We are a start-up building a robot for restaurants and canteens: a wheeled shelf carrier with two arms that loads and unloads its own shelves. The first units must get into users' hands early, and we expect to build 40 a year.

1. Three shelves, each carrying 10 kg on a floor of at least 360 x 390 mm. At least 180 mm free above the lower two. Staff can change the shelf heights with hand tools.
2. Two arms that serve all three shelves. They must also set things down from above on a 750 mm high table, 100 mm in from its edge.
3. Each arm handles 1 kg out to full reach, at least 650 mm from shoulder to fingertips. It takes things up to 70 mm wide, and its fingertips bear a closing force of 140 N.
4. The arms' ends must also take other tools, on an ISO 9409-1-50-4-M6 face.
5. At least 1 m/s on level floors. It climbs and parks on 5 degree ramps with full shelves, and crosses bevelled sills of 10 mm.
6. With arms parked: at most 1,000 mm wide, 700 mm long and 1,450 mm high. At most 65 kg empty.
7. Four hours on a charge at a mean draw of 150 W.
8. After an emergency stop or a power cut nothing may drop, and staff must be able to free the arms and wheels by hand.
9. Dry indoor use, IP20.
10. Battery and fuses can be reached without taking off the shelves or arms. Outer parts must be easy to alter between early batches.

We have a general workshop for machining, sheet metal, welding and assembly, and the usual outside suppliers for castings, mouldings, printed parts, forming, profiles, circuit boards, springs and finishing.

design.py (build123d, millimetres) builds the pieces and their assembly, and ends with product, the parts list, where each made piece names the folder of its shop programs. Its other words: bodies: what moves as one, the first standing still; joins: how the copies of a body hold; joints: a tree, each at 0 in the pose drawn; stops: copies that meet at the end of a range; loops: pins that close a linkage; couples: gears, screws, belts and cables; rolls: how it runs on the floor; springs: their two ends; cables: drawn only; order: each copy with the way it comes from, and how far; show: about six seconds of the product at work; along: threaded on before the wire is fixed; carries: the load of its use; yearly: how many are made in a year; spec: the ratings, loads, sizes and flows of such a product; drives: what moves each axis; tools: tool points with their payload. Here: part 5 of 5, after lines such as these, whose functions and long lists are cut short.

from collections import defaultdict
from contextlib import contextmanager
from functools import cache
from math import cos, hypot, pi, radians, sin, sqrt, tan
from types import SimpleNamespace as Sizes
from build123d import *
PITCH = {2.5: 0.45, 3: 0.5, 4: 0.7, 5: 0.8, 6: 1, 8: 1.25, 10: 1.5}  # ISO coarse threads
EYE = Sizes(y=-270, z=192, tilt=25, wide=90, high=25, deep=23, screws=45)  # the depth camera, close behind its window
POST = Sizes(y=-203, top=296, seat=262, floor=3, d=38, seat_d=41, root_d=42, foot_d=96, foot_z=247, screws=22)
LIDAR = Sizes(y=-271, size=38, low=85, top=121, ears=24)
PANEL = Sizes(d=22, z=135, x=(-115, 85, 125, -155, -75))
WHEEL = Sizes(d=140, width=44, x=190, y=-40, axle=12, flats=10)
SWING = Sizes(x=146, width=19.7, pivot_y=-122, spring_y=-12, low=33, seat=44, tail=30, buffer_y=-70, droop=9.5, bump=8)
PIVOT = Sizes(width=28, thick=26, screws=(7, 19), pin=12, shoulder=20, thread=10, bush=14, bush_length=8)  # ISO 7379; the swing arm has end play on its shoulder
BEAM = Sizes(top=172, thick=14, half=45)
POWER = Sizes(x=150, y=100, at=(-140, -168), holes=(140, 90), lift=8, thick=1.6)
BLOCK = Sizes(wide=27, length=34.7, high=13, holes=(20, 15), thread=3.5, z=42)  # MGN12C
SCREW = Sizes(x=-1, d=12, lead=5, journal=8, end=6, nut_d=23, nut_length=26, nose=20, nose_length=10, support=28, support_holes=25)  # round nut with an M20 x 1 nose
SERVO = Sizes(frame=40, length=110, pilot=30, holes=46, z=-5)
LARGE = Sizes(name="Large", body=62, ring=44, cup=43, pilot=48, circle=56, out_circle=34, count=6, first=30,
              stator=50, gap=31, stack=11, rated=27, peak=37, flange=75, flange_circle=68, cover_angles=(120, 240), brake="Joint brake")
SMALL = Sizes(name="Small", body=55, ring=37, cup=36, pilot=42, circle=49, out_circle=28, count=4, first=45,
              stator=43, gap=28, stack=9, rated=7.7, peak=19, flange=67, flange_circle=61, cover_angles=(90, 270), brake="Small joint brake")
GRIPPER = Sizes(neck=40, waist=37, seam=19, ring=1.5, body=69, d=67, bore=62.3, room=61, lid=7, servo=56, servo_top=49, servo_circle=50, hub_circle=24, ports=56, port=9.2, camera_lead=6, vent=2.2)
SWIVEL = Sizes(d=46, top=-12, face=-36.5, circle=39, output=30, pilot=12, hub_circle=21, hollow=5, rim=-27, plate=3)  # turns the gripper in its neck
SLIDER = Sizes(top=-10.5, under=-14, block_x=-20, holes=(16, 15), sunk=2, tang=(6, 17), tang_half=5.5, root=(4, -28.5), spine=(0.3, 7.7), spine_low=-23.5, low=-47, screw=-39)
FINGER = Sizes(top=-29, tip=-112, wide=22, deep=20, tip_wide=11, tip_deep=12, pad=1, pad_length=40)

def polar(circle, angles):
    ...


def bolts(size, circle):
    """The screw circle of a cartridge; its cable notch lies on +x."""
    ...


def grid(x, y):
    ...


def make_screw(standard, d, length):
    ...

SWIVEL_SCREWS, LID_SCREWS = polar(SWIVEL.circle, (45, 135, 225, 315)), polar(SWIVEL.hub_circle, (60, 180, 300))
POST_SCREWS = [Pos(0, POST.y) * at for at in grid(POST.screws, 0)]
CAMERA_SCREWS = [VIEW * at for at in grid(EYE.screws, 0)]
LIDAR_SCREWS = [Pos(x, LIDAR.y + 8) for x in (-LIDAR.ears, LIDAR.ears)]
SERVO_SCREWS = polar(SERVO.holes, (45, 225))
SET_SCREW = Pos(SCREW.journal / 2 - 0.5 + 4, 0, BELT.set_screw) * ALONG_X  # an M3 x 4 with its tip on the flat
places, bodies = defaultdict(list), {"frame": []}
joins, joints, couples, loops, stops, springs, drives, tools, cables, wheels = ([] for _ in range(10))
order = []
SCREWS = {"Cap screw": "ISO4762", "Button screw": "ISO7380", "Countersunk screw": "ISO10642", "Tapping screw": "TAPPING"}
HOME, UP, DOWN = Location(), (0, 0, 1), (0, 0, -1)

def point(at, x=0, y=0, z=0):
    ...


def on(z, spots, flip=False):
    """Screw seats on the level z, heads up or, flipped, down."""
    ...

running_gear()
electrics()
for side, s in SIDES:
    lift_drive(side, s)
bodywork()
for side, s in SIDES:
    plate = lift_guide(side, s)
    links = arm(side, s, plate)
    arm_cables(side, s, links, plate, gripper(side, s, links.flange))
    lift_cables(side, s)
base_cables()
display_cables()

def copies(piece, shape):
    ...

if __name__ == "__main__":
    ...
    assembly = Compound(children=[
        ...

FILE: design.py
        *copies("Cap screw, nylon patch lock M3x8", make_screw("ISO4762", 3, 8)),  # Cap screw, nylon patch lock M3x8
        *copies("Cap screw, nylon patch lock M4x16", make_screw("ISO4762", 4, 16)),  # Cap screw, nylon patch lock M4x16
        *copies("Cap screw, nylon patch lock M5x16", make_screw("ISO4762", 5, 16)),  # Cap screw, nylon patch lock M5x16
        *copies("Cap screw, thread lock M2.5x16", make_screw("ISO4762", 2.5, 16)),  # Cap screw, thread lock M2.5x16
        *copies("Cap screw, thread lock M2.5x20", make_screw("ISO4762", 2.5, 20)),  # Cap screw, thread lock M2.5x20
        *copies("Cap screw, thread lock M3x10", make_screw("ISO4762", 3, 10)),  # Cap screw, thread lock M3x10
        *copies("Cap screw, thread lock M3x12", make_screw("ISO4762", 3, 12)),  # Cap screw, thread lock M3x12
        *copies("Cap screw, thread lock M3x16", make_screw("ISO4762", 3, 16)),  # Cap screw, thread lock M3x16
        *copies("Cap screw, thread lock M3x25", make_screw("ISO4762", 3, 25)),  # Cap screw, thread lock M3x25
        *copies("Cap screw, thread lock M3x6", make_screw("ISO4762", 3, 6)),  # Cap screw, thread lock M3x6
        *copies("Cap screw, thread lock M3x8", make_screw("ISO4762", 3, 8)),  # Cap screw, thread lock M3x8
        *copies("Cap screw, thread lock M4x10", make_screw("ISO4762", 4, 10)),  # Cap screw, thread lock M4x10
        *copies("Cap screw, thread lock M4x12", make_screw("ISO4762", 4, 12)),  # Cap screw, thread lock M4x12
        *copies("Cap screw, thread lock M4x16", make_screw("ISO4762", 4, 16)),  # Cap screw, thread lock M4x16
        *copies("Cap screw, thread lock M4x25", make_screw("ISO4762", 4, 25)),  # Cap screw, thread lock M4x25
        *copies("Cap screw, thread lock M4x8", make_screw("ISO4762", 4, 8)),  # Cap screw, thread lock M4x8
        *copies("Cap screw, thread lock M5x10", make_screw("ISO4762", 5, 10)),  # Cap screw, thread lock M5x10
        *copies("Cap screw, thread lock M5x25", make_screw("ISO4762", 5, 25)),  # Cap screw, thread lock M5x25
        *copies("Cap screw, thread lock M5x30", make_screw("ISO4762", 5, 30)),  # Cap screw, thread lock M5x30
        *copies("Cap screw, thread lock M6x12", make_screw("ISO4762", 6, 12)),  # Cap screw, thread lock M6x12
        *copies("Cap screw, thread lock M6x16", make_screw("ISO4762", 6, 16)),  # Cap screw, thread lock M6x16
        *copies("Cap screw, thread lock M6x25", make_screw("ISO4762", 6, 25)),  # Cap screw, thread lock M6x25
        *copies("Countersunk screw, nylon patch lock M4x8", make_screw("ISO10642", 4, 8)),  # Countersunk screw, nylon patch lock M4x8
        *copies("Countersunk screw, thread lock M3x12", make_screw("ISO10642", 3, 12)),  # Countersunk screw, thread lock M3x12
        *copies("Countersunk screw, thread lock M3x16", make_screw("ISO10642", 3, 16)),  # Countersunk screw, thread lock M3x16
        *copies("Countersunk screw, thread lock M3x6", make_screw("ISO10642", 3, 6)),  # Countersunk screw, thread lock M3x6
        *copies("Countersunk screw, thread lock M3x8", make_screw("ISO10642", 3, 8)),  # Countersunk screw, thread lock M3x8
        *copies("Countersunk screw, thread lock M4x8", make_screw("ISO10642", 4, 8)),  # Countersunk screw, thread lock M4x8
        *copies("Countersunk screw, thread lock M5x16", make_screw("ISO10642", 5, 16)),  # Countersunk screw, thread lock M5x16
        *copies("Tapping screw 4.2x16", make_screw("TAPPING", 4.2, 16)),  # Tapping screw 4.2x16
        *copies("Tapping screw 4.2x50", make_screw("TAPPING", 4.2, 50)),  # Tapping screw 4.2x50
    ])

ALUMINIUM, STRONG, PROFILE, SHEET, NYLON = "aluminium 6061-T6", "aluminium 7075-T6", "aluminium 6063-T6", "aluminium 5052-H32", "PA12"
WHITE, BLACK, PALE, SILVER, DARK = "#efeff0 paint", "#2b292e paint", "#dededf paint", "aluminium", "black anodised"
LARGE_GEAR = "strain wave reducer size 17, 100:1, with crossed roller output bearing"
SMALL_GEAR = "strain wave reducer size 14, 100:1, with crossed roller output bearing"
LARGE_MOTOR = "frameless brushless motor 50 x 11, 24 V, 0.4 N m at 5 A rated, 0.64 N m at 8 A peak, at most 0.3 ohm a phase"
SMALL_MOTOR = "frameless brushless motor 43 x 9, 24 V, 0.15 N m at 2.5 A rated, 0.36 N m at 6 A peak"
JOINT_BRAKE = "slim power-off brake 46 x 8 with floating disc, 24 V 0.4 N m, released by over-excitation"
# The same body with lighter springs, so that it slips before the small reducer is overloaded; its plating tells it apart
SMALL_BRAKE = "slim power-off brake 46 x 8 with floating disc, 24 V 0.2 N m, released by over-excitation"
SWIVEL_SERVO = "hollow-shaft geared servo actuator 46 mm, 24 V, 1 N m rated, 2.5 N m peak, 10:1 planetary, with encoder and driver"
GRIPPER_SERVO = "geared servo actuator 56 mm, 24 V, 3 N m rated, 7 N m peak, 10:1 planetary, with encoder, driver, CAN terminator, power-off brake and its release input"


def made(folder, material, finish):
    return {"folder": folder, "material": material, "finish": finish}


def bought(name, finish, material, grams, tapped_holes=None):
    return {"bought": name, "finish": finish, "material": material, "grams": grams, **({"threads": tapped_holes} if tapped_holes else {})}


def threads(d, mouths, length, male=False, pitch=None):
    return [{"male": male, "d": d, "pitch": pitch or PITCH[d], "from": point(at), "to": point(at, z=-length)} for at in mouths]


def standoff_threads(d, length, stud):
    return threads(d, [HOME], stud, True) + threads(d, [Pos(0, 0, length)], 6)


def pose(side, lift, *angles):
    return {f"{side} lift": lift, **{f"{side} J{k}": angle for k, angle in enumerate(angles, 1)}}


def standard_screws():
    """Cap screws are class 12.9, button and countersunk ones 10.9."""
    return {name: {"bought": f"{standard} {name.split()[-1]}", "finish": "blackened steel" if standard == "ISO4762" else "zinc steel"}
            for name in places for kind, standard in SCREWS.items() if name.startswith(kind)}


product = {
    "name": "Dual-arm mobile shelf robot",
    "yearly": 40,
    "pieces": {
        "Chassis plate": made("chassis_plate", "mild steel S235", "zinc steel"),
        "Caster plate": bought("swivel caster 75 mm, 60 kg, plate 60 x 60", "zinc steel", "steel", 130),
        "Caster fork": bought("swivel caster 75 mm, 60 kg, plate 60 x 60", "zinc steel", "steel", 160),
        "Caster wheel": bought("swivel caster 75 mm, 60 kg, plate 60 x 60", "black rubber", "TPU", 120),
        "Roller leg": made("roller_leg", ALUMINIUM, SILVER),
        "Roller": made("roller", "acetal (POM)", "black plastic"),
        "Left pivot block": made("left_pivot_block", ALUMINIUM, SILVER),
        "Swing arm": made("swing_arm", ALUMINIUM, SILVER),
        "Pivot bush": bought("plain bush 12 x 14 x 8", "bronze", "sintered bronze", 2),
        "Hub motor stator": bought("hub motor 5.5 inch, 24 V 150 W, 5 N m, with encoder and power-off brake 4 N m", "steel", "steel", 1300, threads(WHEEL.axle, [Pos(0, 0, SWING.x - WHEEL.x)], 10, True, 1.75)),
        "Hub motor wheel": bought("hub motor 5.5 inch, 24 V 150 W, 5 N m, with encoder and power-off brake 4 N m", "black rubber", "rubber", 1200),
        "Axle nut, thread lock": {"bought": "ISO4035 M12"},
        "Suspension spring": made("suspension_spring", "spring steel", "blackened steel"),
        "Suspension buffer": bought("rubber buffer 24 x 9 x 5", "light grey rubber", "rubber", 1),
        "Pivot screw, thread lock": bought("shoulder screw ISO 7379 12 x 20, M10", "blackened steel", "steel", 43, threads(PIVOT.thread, [HOME], 16, True)),
        "Shoulder screw, thread lock": bought("shoulder screw ISO 7379 8 x 10, M6", "blackened steel", "steel", 11, threads(6, [HOME], 11, True)),
        "Right pivot block": made("right_pivot_block", ALUMINIUM, SILVER),
        "Computer": bought("embedded computer 24 V 40 W with fan, IMU, audio amplifier, two 24 V inputs and three CAN ports", "dark grey paint", "aluminium", 750),
        "Wheel drive": bought("twin hub motor drive 24 V 2 x 15 A, with brake outputs, brake release input and braking chopper, CAN with terminator", "black paint", "aluminium", 280),
        "Lift drive": bought("servo drive 24 V 12 A with dynamic brake (shorts the motor when unpowered), 1 A brake output, brake release input, limit inputs and a second encoder input, CAN", "black paint", "aluminium", 130),
        "Brake resistor": bought("braking resistor 4.7 ohm 50 W", "gold", "aluminium", 40),
        "Release battery": bought("lithium polymer battery 25.2 V 0.5 Ah, 5 A, boxed, with protection and fuse", "blue plastic", "ABS", 150),
        "Power board standoff": bought("hex standoff M3 x 8, male and female", "brass", "brass", 2, standoff_threads(3, POWER.lift, 4)),
        "Power board": made("power_board", "FR4", "green plastic"),
        "Battery stop": made("battery_stop", SHEET, "aluminium"),
        "Battery": bought("lithium battery 25.2 V 30 Ah with protection, thermistor and 40 A fuse", "blue plastic", "ABS", 5300),
        "Battery strap": made("battery_strap", SHEET, "aluminium"),
        "Battery pad": made("battery_pad", "foam", "black foam"),
        "Lidar bracket": made("lidar_bracket", NYLON, "light grey plastic"),
        "Lidar": bought("lidar scanner 5 V 1 W, 12 m", "black plastic", "PC", 47, threads(3, on(LIDAR.top, LIDAR_SCREWS), 5)),
        "Beam support": made("beam_support", ALUMINIUM, SILVER),
        "Cross beam": made("cross_beam", ALUMINIUM, SILVER),
        "Cord grip": bought("rubber grommet sleeve 3.6 in 5.5", "black rubber", "rubber", 0.3),
        "Ribbon grip": bought("slit rubber sealing insert 10 mm for flat cable 8.4 x 2.8", "black rubber", "rubber", 1),
        "Dowel": {"bought": "ISO2338 3x8"},
        "Screw support": bought("FK8 screw support with paired angular contact bearings", "blackened steel", "steel", 90),
        "Screw support bearings": bought("FK8 screw support with paired angular contact bearings", "steel", "steel", 35),
        "Ball screw": bought("ball screw 12 x 5, 961 long, with round nut and M20 x 1 nose", "steel", "steel", 750, threads(SCREW.journal, [Pos(0, 0, -BEAM.thick - 7)], 7, True, 1)),
        "Ball nut": bought("ball screw 12 x 5, 961 long, with round nut and M20 x 1 nose", "steel", "steel", 75, threads(SCREW.nose, [Pos(0, 0, SCREW.nose_length)], SCREW.nose_length, True, 1)),
        "Nut block": made("nut_block", ALUMINIUM, SILVER),
        "Pulley": bought("toothed pulley HTD 3M, 20 teeth, 8 mm D bore", "aluminium", "aluminium", 10, threads(3, [SET_SCREW * Pos(0, 0, 0.5)], 4.5)),
        "Set screw, thread lock": {"bought": "ISO4026 M3x4"},
        "Screw bearing inner ring": {"bought": "BEARING 688"},
        "Screw bearing outer ring": {"bought": "BEARING 688"},
        "Screw nut, thread lock": {"bought": "ISO4035 M8x1"},
        "Brake mount": made("brake_mount", ALUMINIUM, SILVER),
        "Screw brake": bought("power-off brake 32 x 14, 24 V 0.14 N m", "blackened steel", "steel", 62),
        "Screw brake disc": bought("power-off brake 32 x 14, 24 V 0.14 N m", "steel", "steel", 6),
        "Screw magnet": bought("magnetic shaft-end encoder 20 x 5 with magnet 5 x 2", "nickel", "steel", 0.3),
        "Screw encoder": bought("magnetic shaft-end encoder 20 x 5 with magnet 5 x 2", "black plastic", "PA6", 3),
        "Lift servo": bought("servo motor 40 mm, 24 V 100 W 0.32 N m 3000 rpm, with encoder and power-off brake 0.35 N m", "black paint", "aluminium", 680, threads(4, on(SERVO.z, SERVO_SCREWS), 9)),
        "Lift servo shaft": bought("servo motor 40 mm, 24 V 100 W 0.32 N m 3000 rpm, with encoder and power-off brake 0.35 N m", "steel", "steel", 22),
        "Lift belt": bought("toothed belt HTD 3M 330 x 9, 3 mm pitch", "black rubber", "rubber CR", 7),
        "Upright": made("upright", PROFILE, WHITE),
        "Arch splice": made("arch_splice", ALUMINIUM, SILVER),
        "Base shell": made("base_shell", "ABS", "#f4f4f4 plastic"),
        "Shell block": made("shell_block", NYLON, "light grey plastic"),
        "Stop button": bought("emergency stop button 22 mm, 2 NC, 24 V 3 A", "red plastic", "PC", 40, threads(PANEL.d, [HOME], 12, True, 1.5)),
        "Panel nut": bought("panel nut M22 x 1.5", "black plastic", "PA6", 1, threads(PANEL.d, [Pos(0, 0, 4)], 4, False, 1.5)),
        "Charging socket": bought("charging socket 22 mm, 29 V 10 A, keyed", "black plastic", "PA6", 18, threads(PANEL.d, [HOME], 12, True, 1.5)),
        "Power switch": bought("latching push switch 22 mm, 24 V 5 A", "steel", "stainless steel", 30, threads(PANEL.d, [HOME], 12, True, 1.5)),
        "Reset button": bought("push button 22 mm, changeover, 24 V 5 A", "blue plastic", "PC", 22, threads(PANEL.d, [HOME], 12, True, 1.5)),
        "Wheel release switch": bought("latching push switch 22 mm, 1 NO and 1 NC, 24 V 5 A", "yellow plastic", "PC", 24, threads(PANEL.d, [HOME], 12, True, 1.5)),
        "Arm release button": bought("flush push button 22 mm, 1 NO, 24 V 5 A", "yellow plastic", "PC", 22, threads(PANEL.d, [HOME], 12, True, 1.5)),
        "Deck": made("deck", "ABS", "#2e2b31 plastic"),
        "Camera window": made("camera_window", "resin", "#0c0d0c plastic"),
        "Deck post": made("deck_post", NYLON, BLACK),
        "Deck lidar": bought("lidar scanner 360 degrees, 5 V 1.5 W, 12 m", "#2b292e plastic", "PC", 47, threads(3, on(POST.seat, POST_SCREWS, True), 6)),
        "Deck catch": bought("press-fit ball plunger 8 x 9, 1.9 stroke, 20 N", "stainless steel", "stainless steel", 3),
        "Antenna": bought("self-adhesive Wi-Fi antenna 40 x 12", "black plastic", "FR4", 1),
        "Left collar": made("left_collar", NYLON, BLACK),
        "Right collar": made("right_collar", NYLON, BLACK),
        "Front deck frame": made("front_deck_frame", NYLON, "light grey plastic"),
        "Depth camera": bought("depth camera USB 5 V 3 W", "dark grey paint", "aluminium", 72, threads(3, on(-EYE.deep, CAMERA_SCREWS, True), 7)),
        "Rear deck frame": made("rear_deck_frame", NYLON, "light grey plastic"),
        "Left bumper": made("left_bumper", NYLON, "#cfcfd3 paint"),
        "Right bumper": made("right_bumper", NYLON, "#cfcfd3 paint"),
        "Arch": made("arch", PROFILE, WHITE),
        "Display shell": made("display_shell", NYLON, WHITE),
        "Marker camera": bought("infrared marker camera USB 5 V 1 W", "black plastic", "ABS", 12),
        "Screen tape": made("screen_tape", "foam", "black foam"),
        "Touch screen": bought("touch screen 7 inch 12 V 4 W with cover glass", "#1d1b1e plastic", "glass", 290),
        "Arch cover": made("arch_cover", NYLON, "#77777c paint"),
        "Speaker": bought("speaker 8 ohm 3 W", "black plastic", "ABS", 14),
        "Tray cradle": made("tray_cradle", SHEET, BLACK),
        "Tray": made("tray", "ABS", "#242226 plastic"),
        "Lift rail": bought("profile rail MGN12 x 675 with two MGN12C blocks", "stainless steel", "steel", 440),
        "Lift rail block": bought("profile rail MGN12 x 675 with two MGN12C blocks", "steel", "steel", 34, threads(3, on(BLOCK.high, grid(*BLOCK.holes[::-1])), BLOCK.thread)),
        "Saddle": made("saddle", ALUMINIUM, SILVER),
        "Cable tie": bought("cable tie 2.5 mm", "white plastic", "PA6", 0.2),
        "Bottom end block": made("bottom_end_block", ALUMINIUM, SILVER),
        "Lift buffer": bought("rubber buffer 24 x 9 x 5", "light grey rubber", "rubber", 1),
        "Limit switch": bought("inductive limit switch 24 V, 16 x 8 x 4.7, 2 mm range", "grey plastic", "PBT", 3),
        "Top end block": made("top_end_block", ALUMINIUM, SILVER),
        "Lift guard": made("lift_guard", "acrylic", "clear"),
        "Guard washer": {"bought": "NYLON M5"},
        "Carriage plate": made("carriage_plate", ALUMINIUM, PALE),
        "Carriage apron": made("carriage_apron", ALUMINIUM, SILVER),
        "Large joint housing": made("large_housing", ALUMINIUM, DARK),
        "Large motor stator": bought(LARGE_MOTOR, "copper", "steel", 80),
        "Wave washer": bought("wave spring washer for a 24 mm bearing seat, 0.9 free height", "steel", "spring steel", 0.5),
        "Rotor shaft": made("rotor_shaft", "stainless steel 303", "stainless steel"),
        "Tube seal": bought("rotary lip seal 10 x 12.5 x 2, FKM", "black rubber", "rubber FKM", 0.2),
        "Large motor rotor": bought(LARGE_MOTOR, "steel", "steel", 29),
        "Rotor bearing inner ring": {"bought": "BEARING 6802"},  # 2RS: its contact seals keep the grease in the reducer
        "Rotor bearing outer ring": {"bought": "BEARING 6802"},  # 2RS: its contact seals keep the grease in the reducer
        "Large bearing plate": made("large_bearing_plate", ALUMINIUM, SILVER),
        "Large wave generator": bought(LARGE_GEAR, "steel", "steel", 40),
        "Large flexspline": bought(LARGE_GEAR, "steel", "steel", 18),
        "Large circular spline": bought(LARGE_GEAR, "steel", "steel", 75),
        "Large output bearing inner ring": bought(LARGE_GEAR, "steel", "steel", 100, threads(4, on(0, bolts(LARGE, LARGE.out_circle)), 8)),
        "Large output bearing outer ring": bought(LARGE_GEAR, "blackened steel", "steel", 115),
        "Large output seal": bought(LARGE_GEAR, "black rubber", "rubber NBR", 1),
        "Joint brake": bought(JOINT_BRAKE, "blackened steel", "steel", 68),
        "Joint brake disc": bought(JOINT_BRAKE, "steel", "steel", 7),
        "Board seat": made("board_seat", ALUMINIUM, SILVER),
        "Thermal pad": bought("thermal pad 0.3 mm, glass reinforced, 3 W/mK, die-cut", "grey rubber", "silicone", 0.4),
        "Motor encoder ring": bought("magnetic encoder ring 31 mm, 20 poles, on an aluminium hub", "dark grey plastic", "aluminium", 3),
        "Cable tube": made("cable_tube", ALUMINIUM, SILVER),
        "Output encoder ring": bought("ring magnet 16 x 10 x 2, NdFeB N42SH, magnetised across", "nickel", "steel", 2),
        "Driver board": made("driver_board", "FR4", "green plastic"),
        "Arm plug": bought("plug and socket XT30, keyed, 15 A, with a three-way signal plug", "yellow plastic", "PA6", 3),
        "J1 cover": made("j1_cover", NYLON, WHITE),
        "Shoulder yoke": made("shoulder_yoke", ALUMINIUM, SILVER),
        "Left shoulder shell": made("left_shoulder_shell", NYLON, BLACK),
        "Cable bush": bought("ribbed rubber grommet 13 in 18", "black rubber", "rubber", 1),
        "Shoulder bracket": made("shoulder_bracket", ALUMINIUM, SILVER),
        "Shoulder drum": made("shoulder_drum", NYLON, BLACK),
        "Shoulder cap": made("shoulder_cap", NYLON, WHITE),
        "Shoulder rear cap": made("shoulder_rear_cap", NYLON, WHITE),
        "Upper arm sleeve": made("upper_arm_sleeve", NYLON, WHITE),
        "Left elbow bracket": made("left_elbow_bracket", ALUMINIUM, SILVER),
        "Left elbow cover": made("left_elbow_cover", NYLON, WHITE),
        "Left elbow casing": made("left_elbow_casing", NYLON, BLACK),
        "Left elbow cap": made("left_elbow_cap", NYLON, BLACK),
        "Forearm bracket": made("forearm_bracket", ALUMINIUM, SILVER),
        "Hub plug": made("hub_plug", ALUMINIUM, SILVER),
        "Small joint housing": made("small_housing", ALUMINIUM, DARK),
        "Small motor stator": bought(SMALL_MOTOR, "copper", "steel", 50),
        "Small motor rotor": bought(SMALL_MOTOR, "steel", "steel", 18),
        "Small bearing plate": made("small_bearing_plate", ALUMINIUM, SILVER),
        "Small wave generator": bought(SMALL_GEAR, "steel", "steel", 26),
        "Small flexspline": bought(SMALL_GEAR, "steel", "steel", 13),
        "Small circular spline": bought(SMALL_GEAR, "steel", "steel", 52),
        "Small output bearing inner ring": bought(SMALL_GEAR, "steel", "steel", 65, threads(4, on(0, bolts(SMALL, SMALL.out_circle)), 8)),
        "Small output bearing outer ring": bought(SMALL_GEAR, "blackened steel", "steel", 90),
        "Small output seal": bought(SMALL_GEAR, "black rubber", "rubber NBR", 1),
        "Small joint brake": bought(SMALL_BRAKE, "zinc steel", "steel", 68),
        "Small joint brake disc": bought(SMALL_BRAKE, "steel", "steel", 7),
        "Forearm sleeve": made("forearm_sleeve", NYLON, WHITE),
        "Wrist bracket": made("wrist_bracket", ALUMINIUM, SILVER),
        "Wrist shell": made("wrist_shell", NYLON, WHITE),
        "Wrist cap": made("wrist_cap", NYLON, WHITE),
        "Outer side plate": made("outer_side_plate", STRONG, SILVER),
        "Wrist cheek": made("wrist_cheek", NYLON, WHITE),
        "Cross block": made("cross_block", ALUMINIUM, SILVER),
        "Wrist drum": made("wrist_drum", ALUMINIUM, DARK),
        "Inner side plate": made("inner_side_plate", ALUMINIUM, SILVER),
        "Board cap": made("board_cap", ALUMINIUM, SILVER),
        "Loop tie": bought("cable tie 2.5 mm, black", "black plastic", "PA6", 0.2),
        "Wire guard": made("wire_guard", ALUMINIUM, SILVER),
        "Gripper bracket": made("gripper_bracket", STRONG, SILVER),
        "Tool flange": made("tool_flange", ALUMINIUM, SILVER),
        "Flange dowel": {"bought": "ISO2338 6x8"},
        "Gripper neck": made("gripper_neck", ALUMINIUM, DARK),
        "Swivel mount": made("swivel_mount", ALUMINIUM, DARK),
        "Swivel servo": bought(SWIVEL_SERVO, "black paint", "aluminium", 85, threads(3, on(SWIVEL.face, SWIVEL_SCREWS, True), 6)),
        "Swivel servo output": bought(SWIVEL_SERVO, "steel", "steel", 25, threads(3, on(-GRIPPER.neck, LID_SCREWS, True), 6)),
        "Gripper body": made("gripper_body", ALUMINIUM, DARK),
        "Trim ring": made("trim_ring", ALUMINIUM, SILVER),
        "Gripper servo": bought(GRIPPER_SERVO, "black paint", "aluminium", 290, threads(3, on(3, polar(GRIPPER.servo_circle, (45, 135, 225, 315)), True), 7)),
        "Gripper servo output": bought(GRIPPER_SERVO, "steel", "steel", 40, threads(3, on(2, polar(GRIPPER.hub_circle, (60, 180, 300)), True), 8.5)),
        "Grommet": bought("cable grommet 7 in 9", "black rubber", "rubber", 1),
        "Tool lead": bought("M8 tool socket on a short lead, capped", "black rubber", "TPU", 6),
        "Jaw guide": made("jaw_guide", ALUMINIUM, DARK),
        "Crank": made("crank", ALUMINIUM, SILVER),
        "Rod pin": {"bought": "ISO2338 4x6"},
        "Guide floor": made("guide_floor", ALUMINIUM, DARK),
        "Jaw rail": bought("profile rail MGN9 x 80 with an MGN9H block", "stainless steel", "steel", 30),

        "Jaw rail block": bought("profile rail MGN9 x 80 with an MGN9H block", "steel", "steel", 26, threads(3, on(10, grid(*SLIDER.holes)), 3)),
        "Jaw slider": made("jaw_slider", STRONG, DARK),
        "Jaw rod": made("jaw_rod", "phosphor bronze", "bronze"),
        "Finger": made("finger", NYLON, BLACK),
        "Finger pad": made("finger_pad", "rubber NBR", "black rubber"),
        "Camera bar": made("camera_bar", NYLON, "#77777c paint"),
        "Camera pod": made("camera_pod", NYLON, BLACK),
        "Wrist camera": bought("wide-angle camera module with vision processor, 24 V 1 W, CAN", "grey plastic", "aluminium", 12),
        "Rear hoop": made("rear_hoop", NYLON, BLACK),
        "Right shoulder shell": made("right_shoulder_shell", NYLON, WHITE),
        "Right elbow bracket": made("right_elbow_bracket", ALUMINIUM, SILVER),
        "Right elbow cover": made("right_elbow_cover", NYLON, WHITE),
        "Right elbow casing": made("right_elbow_casing", NYLON, BLACK),
        "Right elbow cap": made("right_elbow_cap", NYLON, BLACK),
        **standard_screws(),
    },
    "bodies": bodies,
    "joins": joins,  # glue: retaining compound in round metal seats, methacrylate on plastics, its own adhesive on foam
    "joints": joints,
    "stops": stops,
    "loops": loops,
    "couples": couples,
    "springs": springs,
    "drives": drives,  # arm joints: the reducers' limits for mean and repeated peak torque, which motor and driver reach; the controller limits the grip to 140 N
    # Every link and cartridge is dowelled; a joint's zero is measured once and kept on its driver board.
    # It drives and parks on slopes of up to 5 degrees. With both arms stretched out, a slope or a hard stop nods it onto the anti-tip rollers, and the braked wheels stay on the floor.
    # The ranges are each joint's own; the controller bars poses in which an arm meets trays or frame or both stretch behind, and drives at 0.3 m/s with an arm out
    "tools": tools,
    "rolls": {"along": [0, -1, 0], "wheels": wheels},  # it also steers, by the difference between its two wheels
    # Battery: 25.2 V (21 to 29.4), 30 Ah, 40 A fuse. It feeds the power board, whose eight blade fuses sit in holders.
    # Charger: rear socket, 10 A fuse and a diode, so that the socket is dead when empty; with the charger in, a relay opens the stop circuit.
    # Logic rail, 25.2 V 5 A, through the power switch: computer (40 W). The computer supplies and reads the touch screen (12 V),
    #   both lidars, depth camera and marker camera (5 V), and drives both speakers and the antenna.
    # Stop circuit: each stop button opens both channels, one on plus and one on minus; each channel holds one force-guided relay.
    #   The reset button starts them only if both have dropped out; the computer reads their mirror contacts and the drive rail.
    # Drive rail, 25.2 V 30 A, through both relays in series and a soft start:
    #   wheel drive (15 A fuse): both hub motors with their encoders and brakes; CAN from the computer. Its chopper puts the braking resistor on the rail;
    #   two lift drives (10 A fuse each): servo with encoder and brake, the screw's own brake and encoder, and two limit switches;
    #   two arm feeds (15 A fuse each, which cores, plugs and boards bear; with CAN): seven driver boards in a chain, then swivel servo, gripper servo, tool socket and wrist camera.
    #   One arm's controller keeps its draw under 15 A: J1 and J4 at rated torque and speed with all brakes open take 9 A.
    # Each driver board (4.5 A lasting, 7 A peak a phase) drives its joint's motor and brake, and reads both encoder rings.
    # Without the drive rail the brakes of wheels, lifts, joints and grippers close.
    # Release rail, 5 A, from battery or charger ahead of switch and relays, or else from the release battery, which the power board keeps charged.
    #   It has a core of its own in each feed: while a button behind the display is held,
    #   the brakes of that side's arm, lift and gripper open; a switch at the rear opens the wheels' brakes and the stop circuit.
    #   A lift's drive shorts its servo while it has no supply, so that a released carriage only creeps down; with a broken belt it would drop, and must be borne by hand.
    #   With the drive rail down, the release core also switches on the three lower transistors of each driver board, which short its motor and slow a freed arm.
    "cables": cables,
    "order": order,
    "carries": [{"on": [f"Tray-{k}"], "newtons": 100} for k in (1, 2, 3)],
    "show": [
        {"move": {"roll": 250, "left J3": 30, "right J3": 30, "left swivel": 60, "right swivel": -60, "left grip": -60, "right grip": -60}, "seconds": 1.1},
        {"move": {**pose("left", -120, 30, 0, 20, -20, 0, 0, -10), **pose("right", 120, 37, 15, 55, 0, 74, -24, -16), "right swivel": 0}, "seconds": 1.3},
        {"move": {"left grip": 10, **pose("right", 120, 37, 5, 18, 11, 74, -24, -16)}, "seconds": 0.8},
        {"move": {**pose("left", 120, 86, 6, 50, -8, -82, -12, -33), "left swivel": 0, "right grip": 10}, "seconds": 1.4},
        {"move": {**pose("left", 120, 86, -3, 10, 2, -82, -12, -33), **pose("right", 120, 37, 15, 55, 0, 74, -24, -16)}, "seconds": 0.9},
        {"move": {"left grip": -50, **pose("right", -60, 80, 0, 15, -60, 15, 0, -15)}, "seconds": 1},
    ],
    "spec": {"grams": 59200, "size": [None, None, 1288], "volts": 25.2, "watts": 150, "run_hours": 4, "ip": 20,
             "loads": [{"on": "Finger-1", "newtons": 140, "way": [1, 0, 0], "at": point(places["Finger"][0], FINGER.pad, 0, FINGER.tip + 15)}]},
}
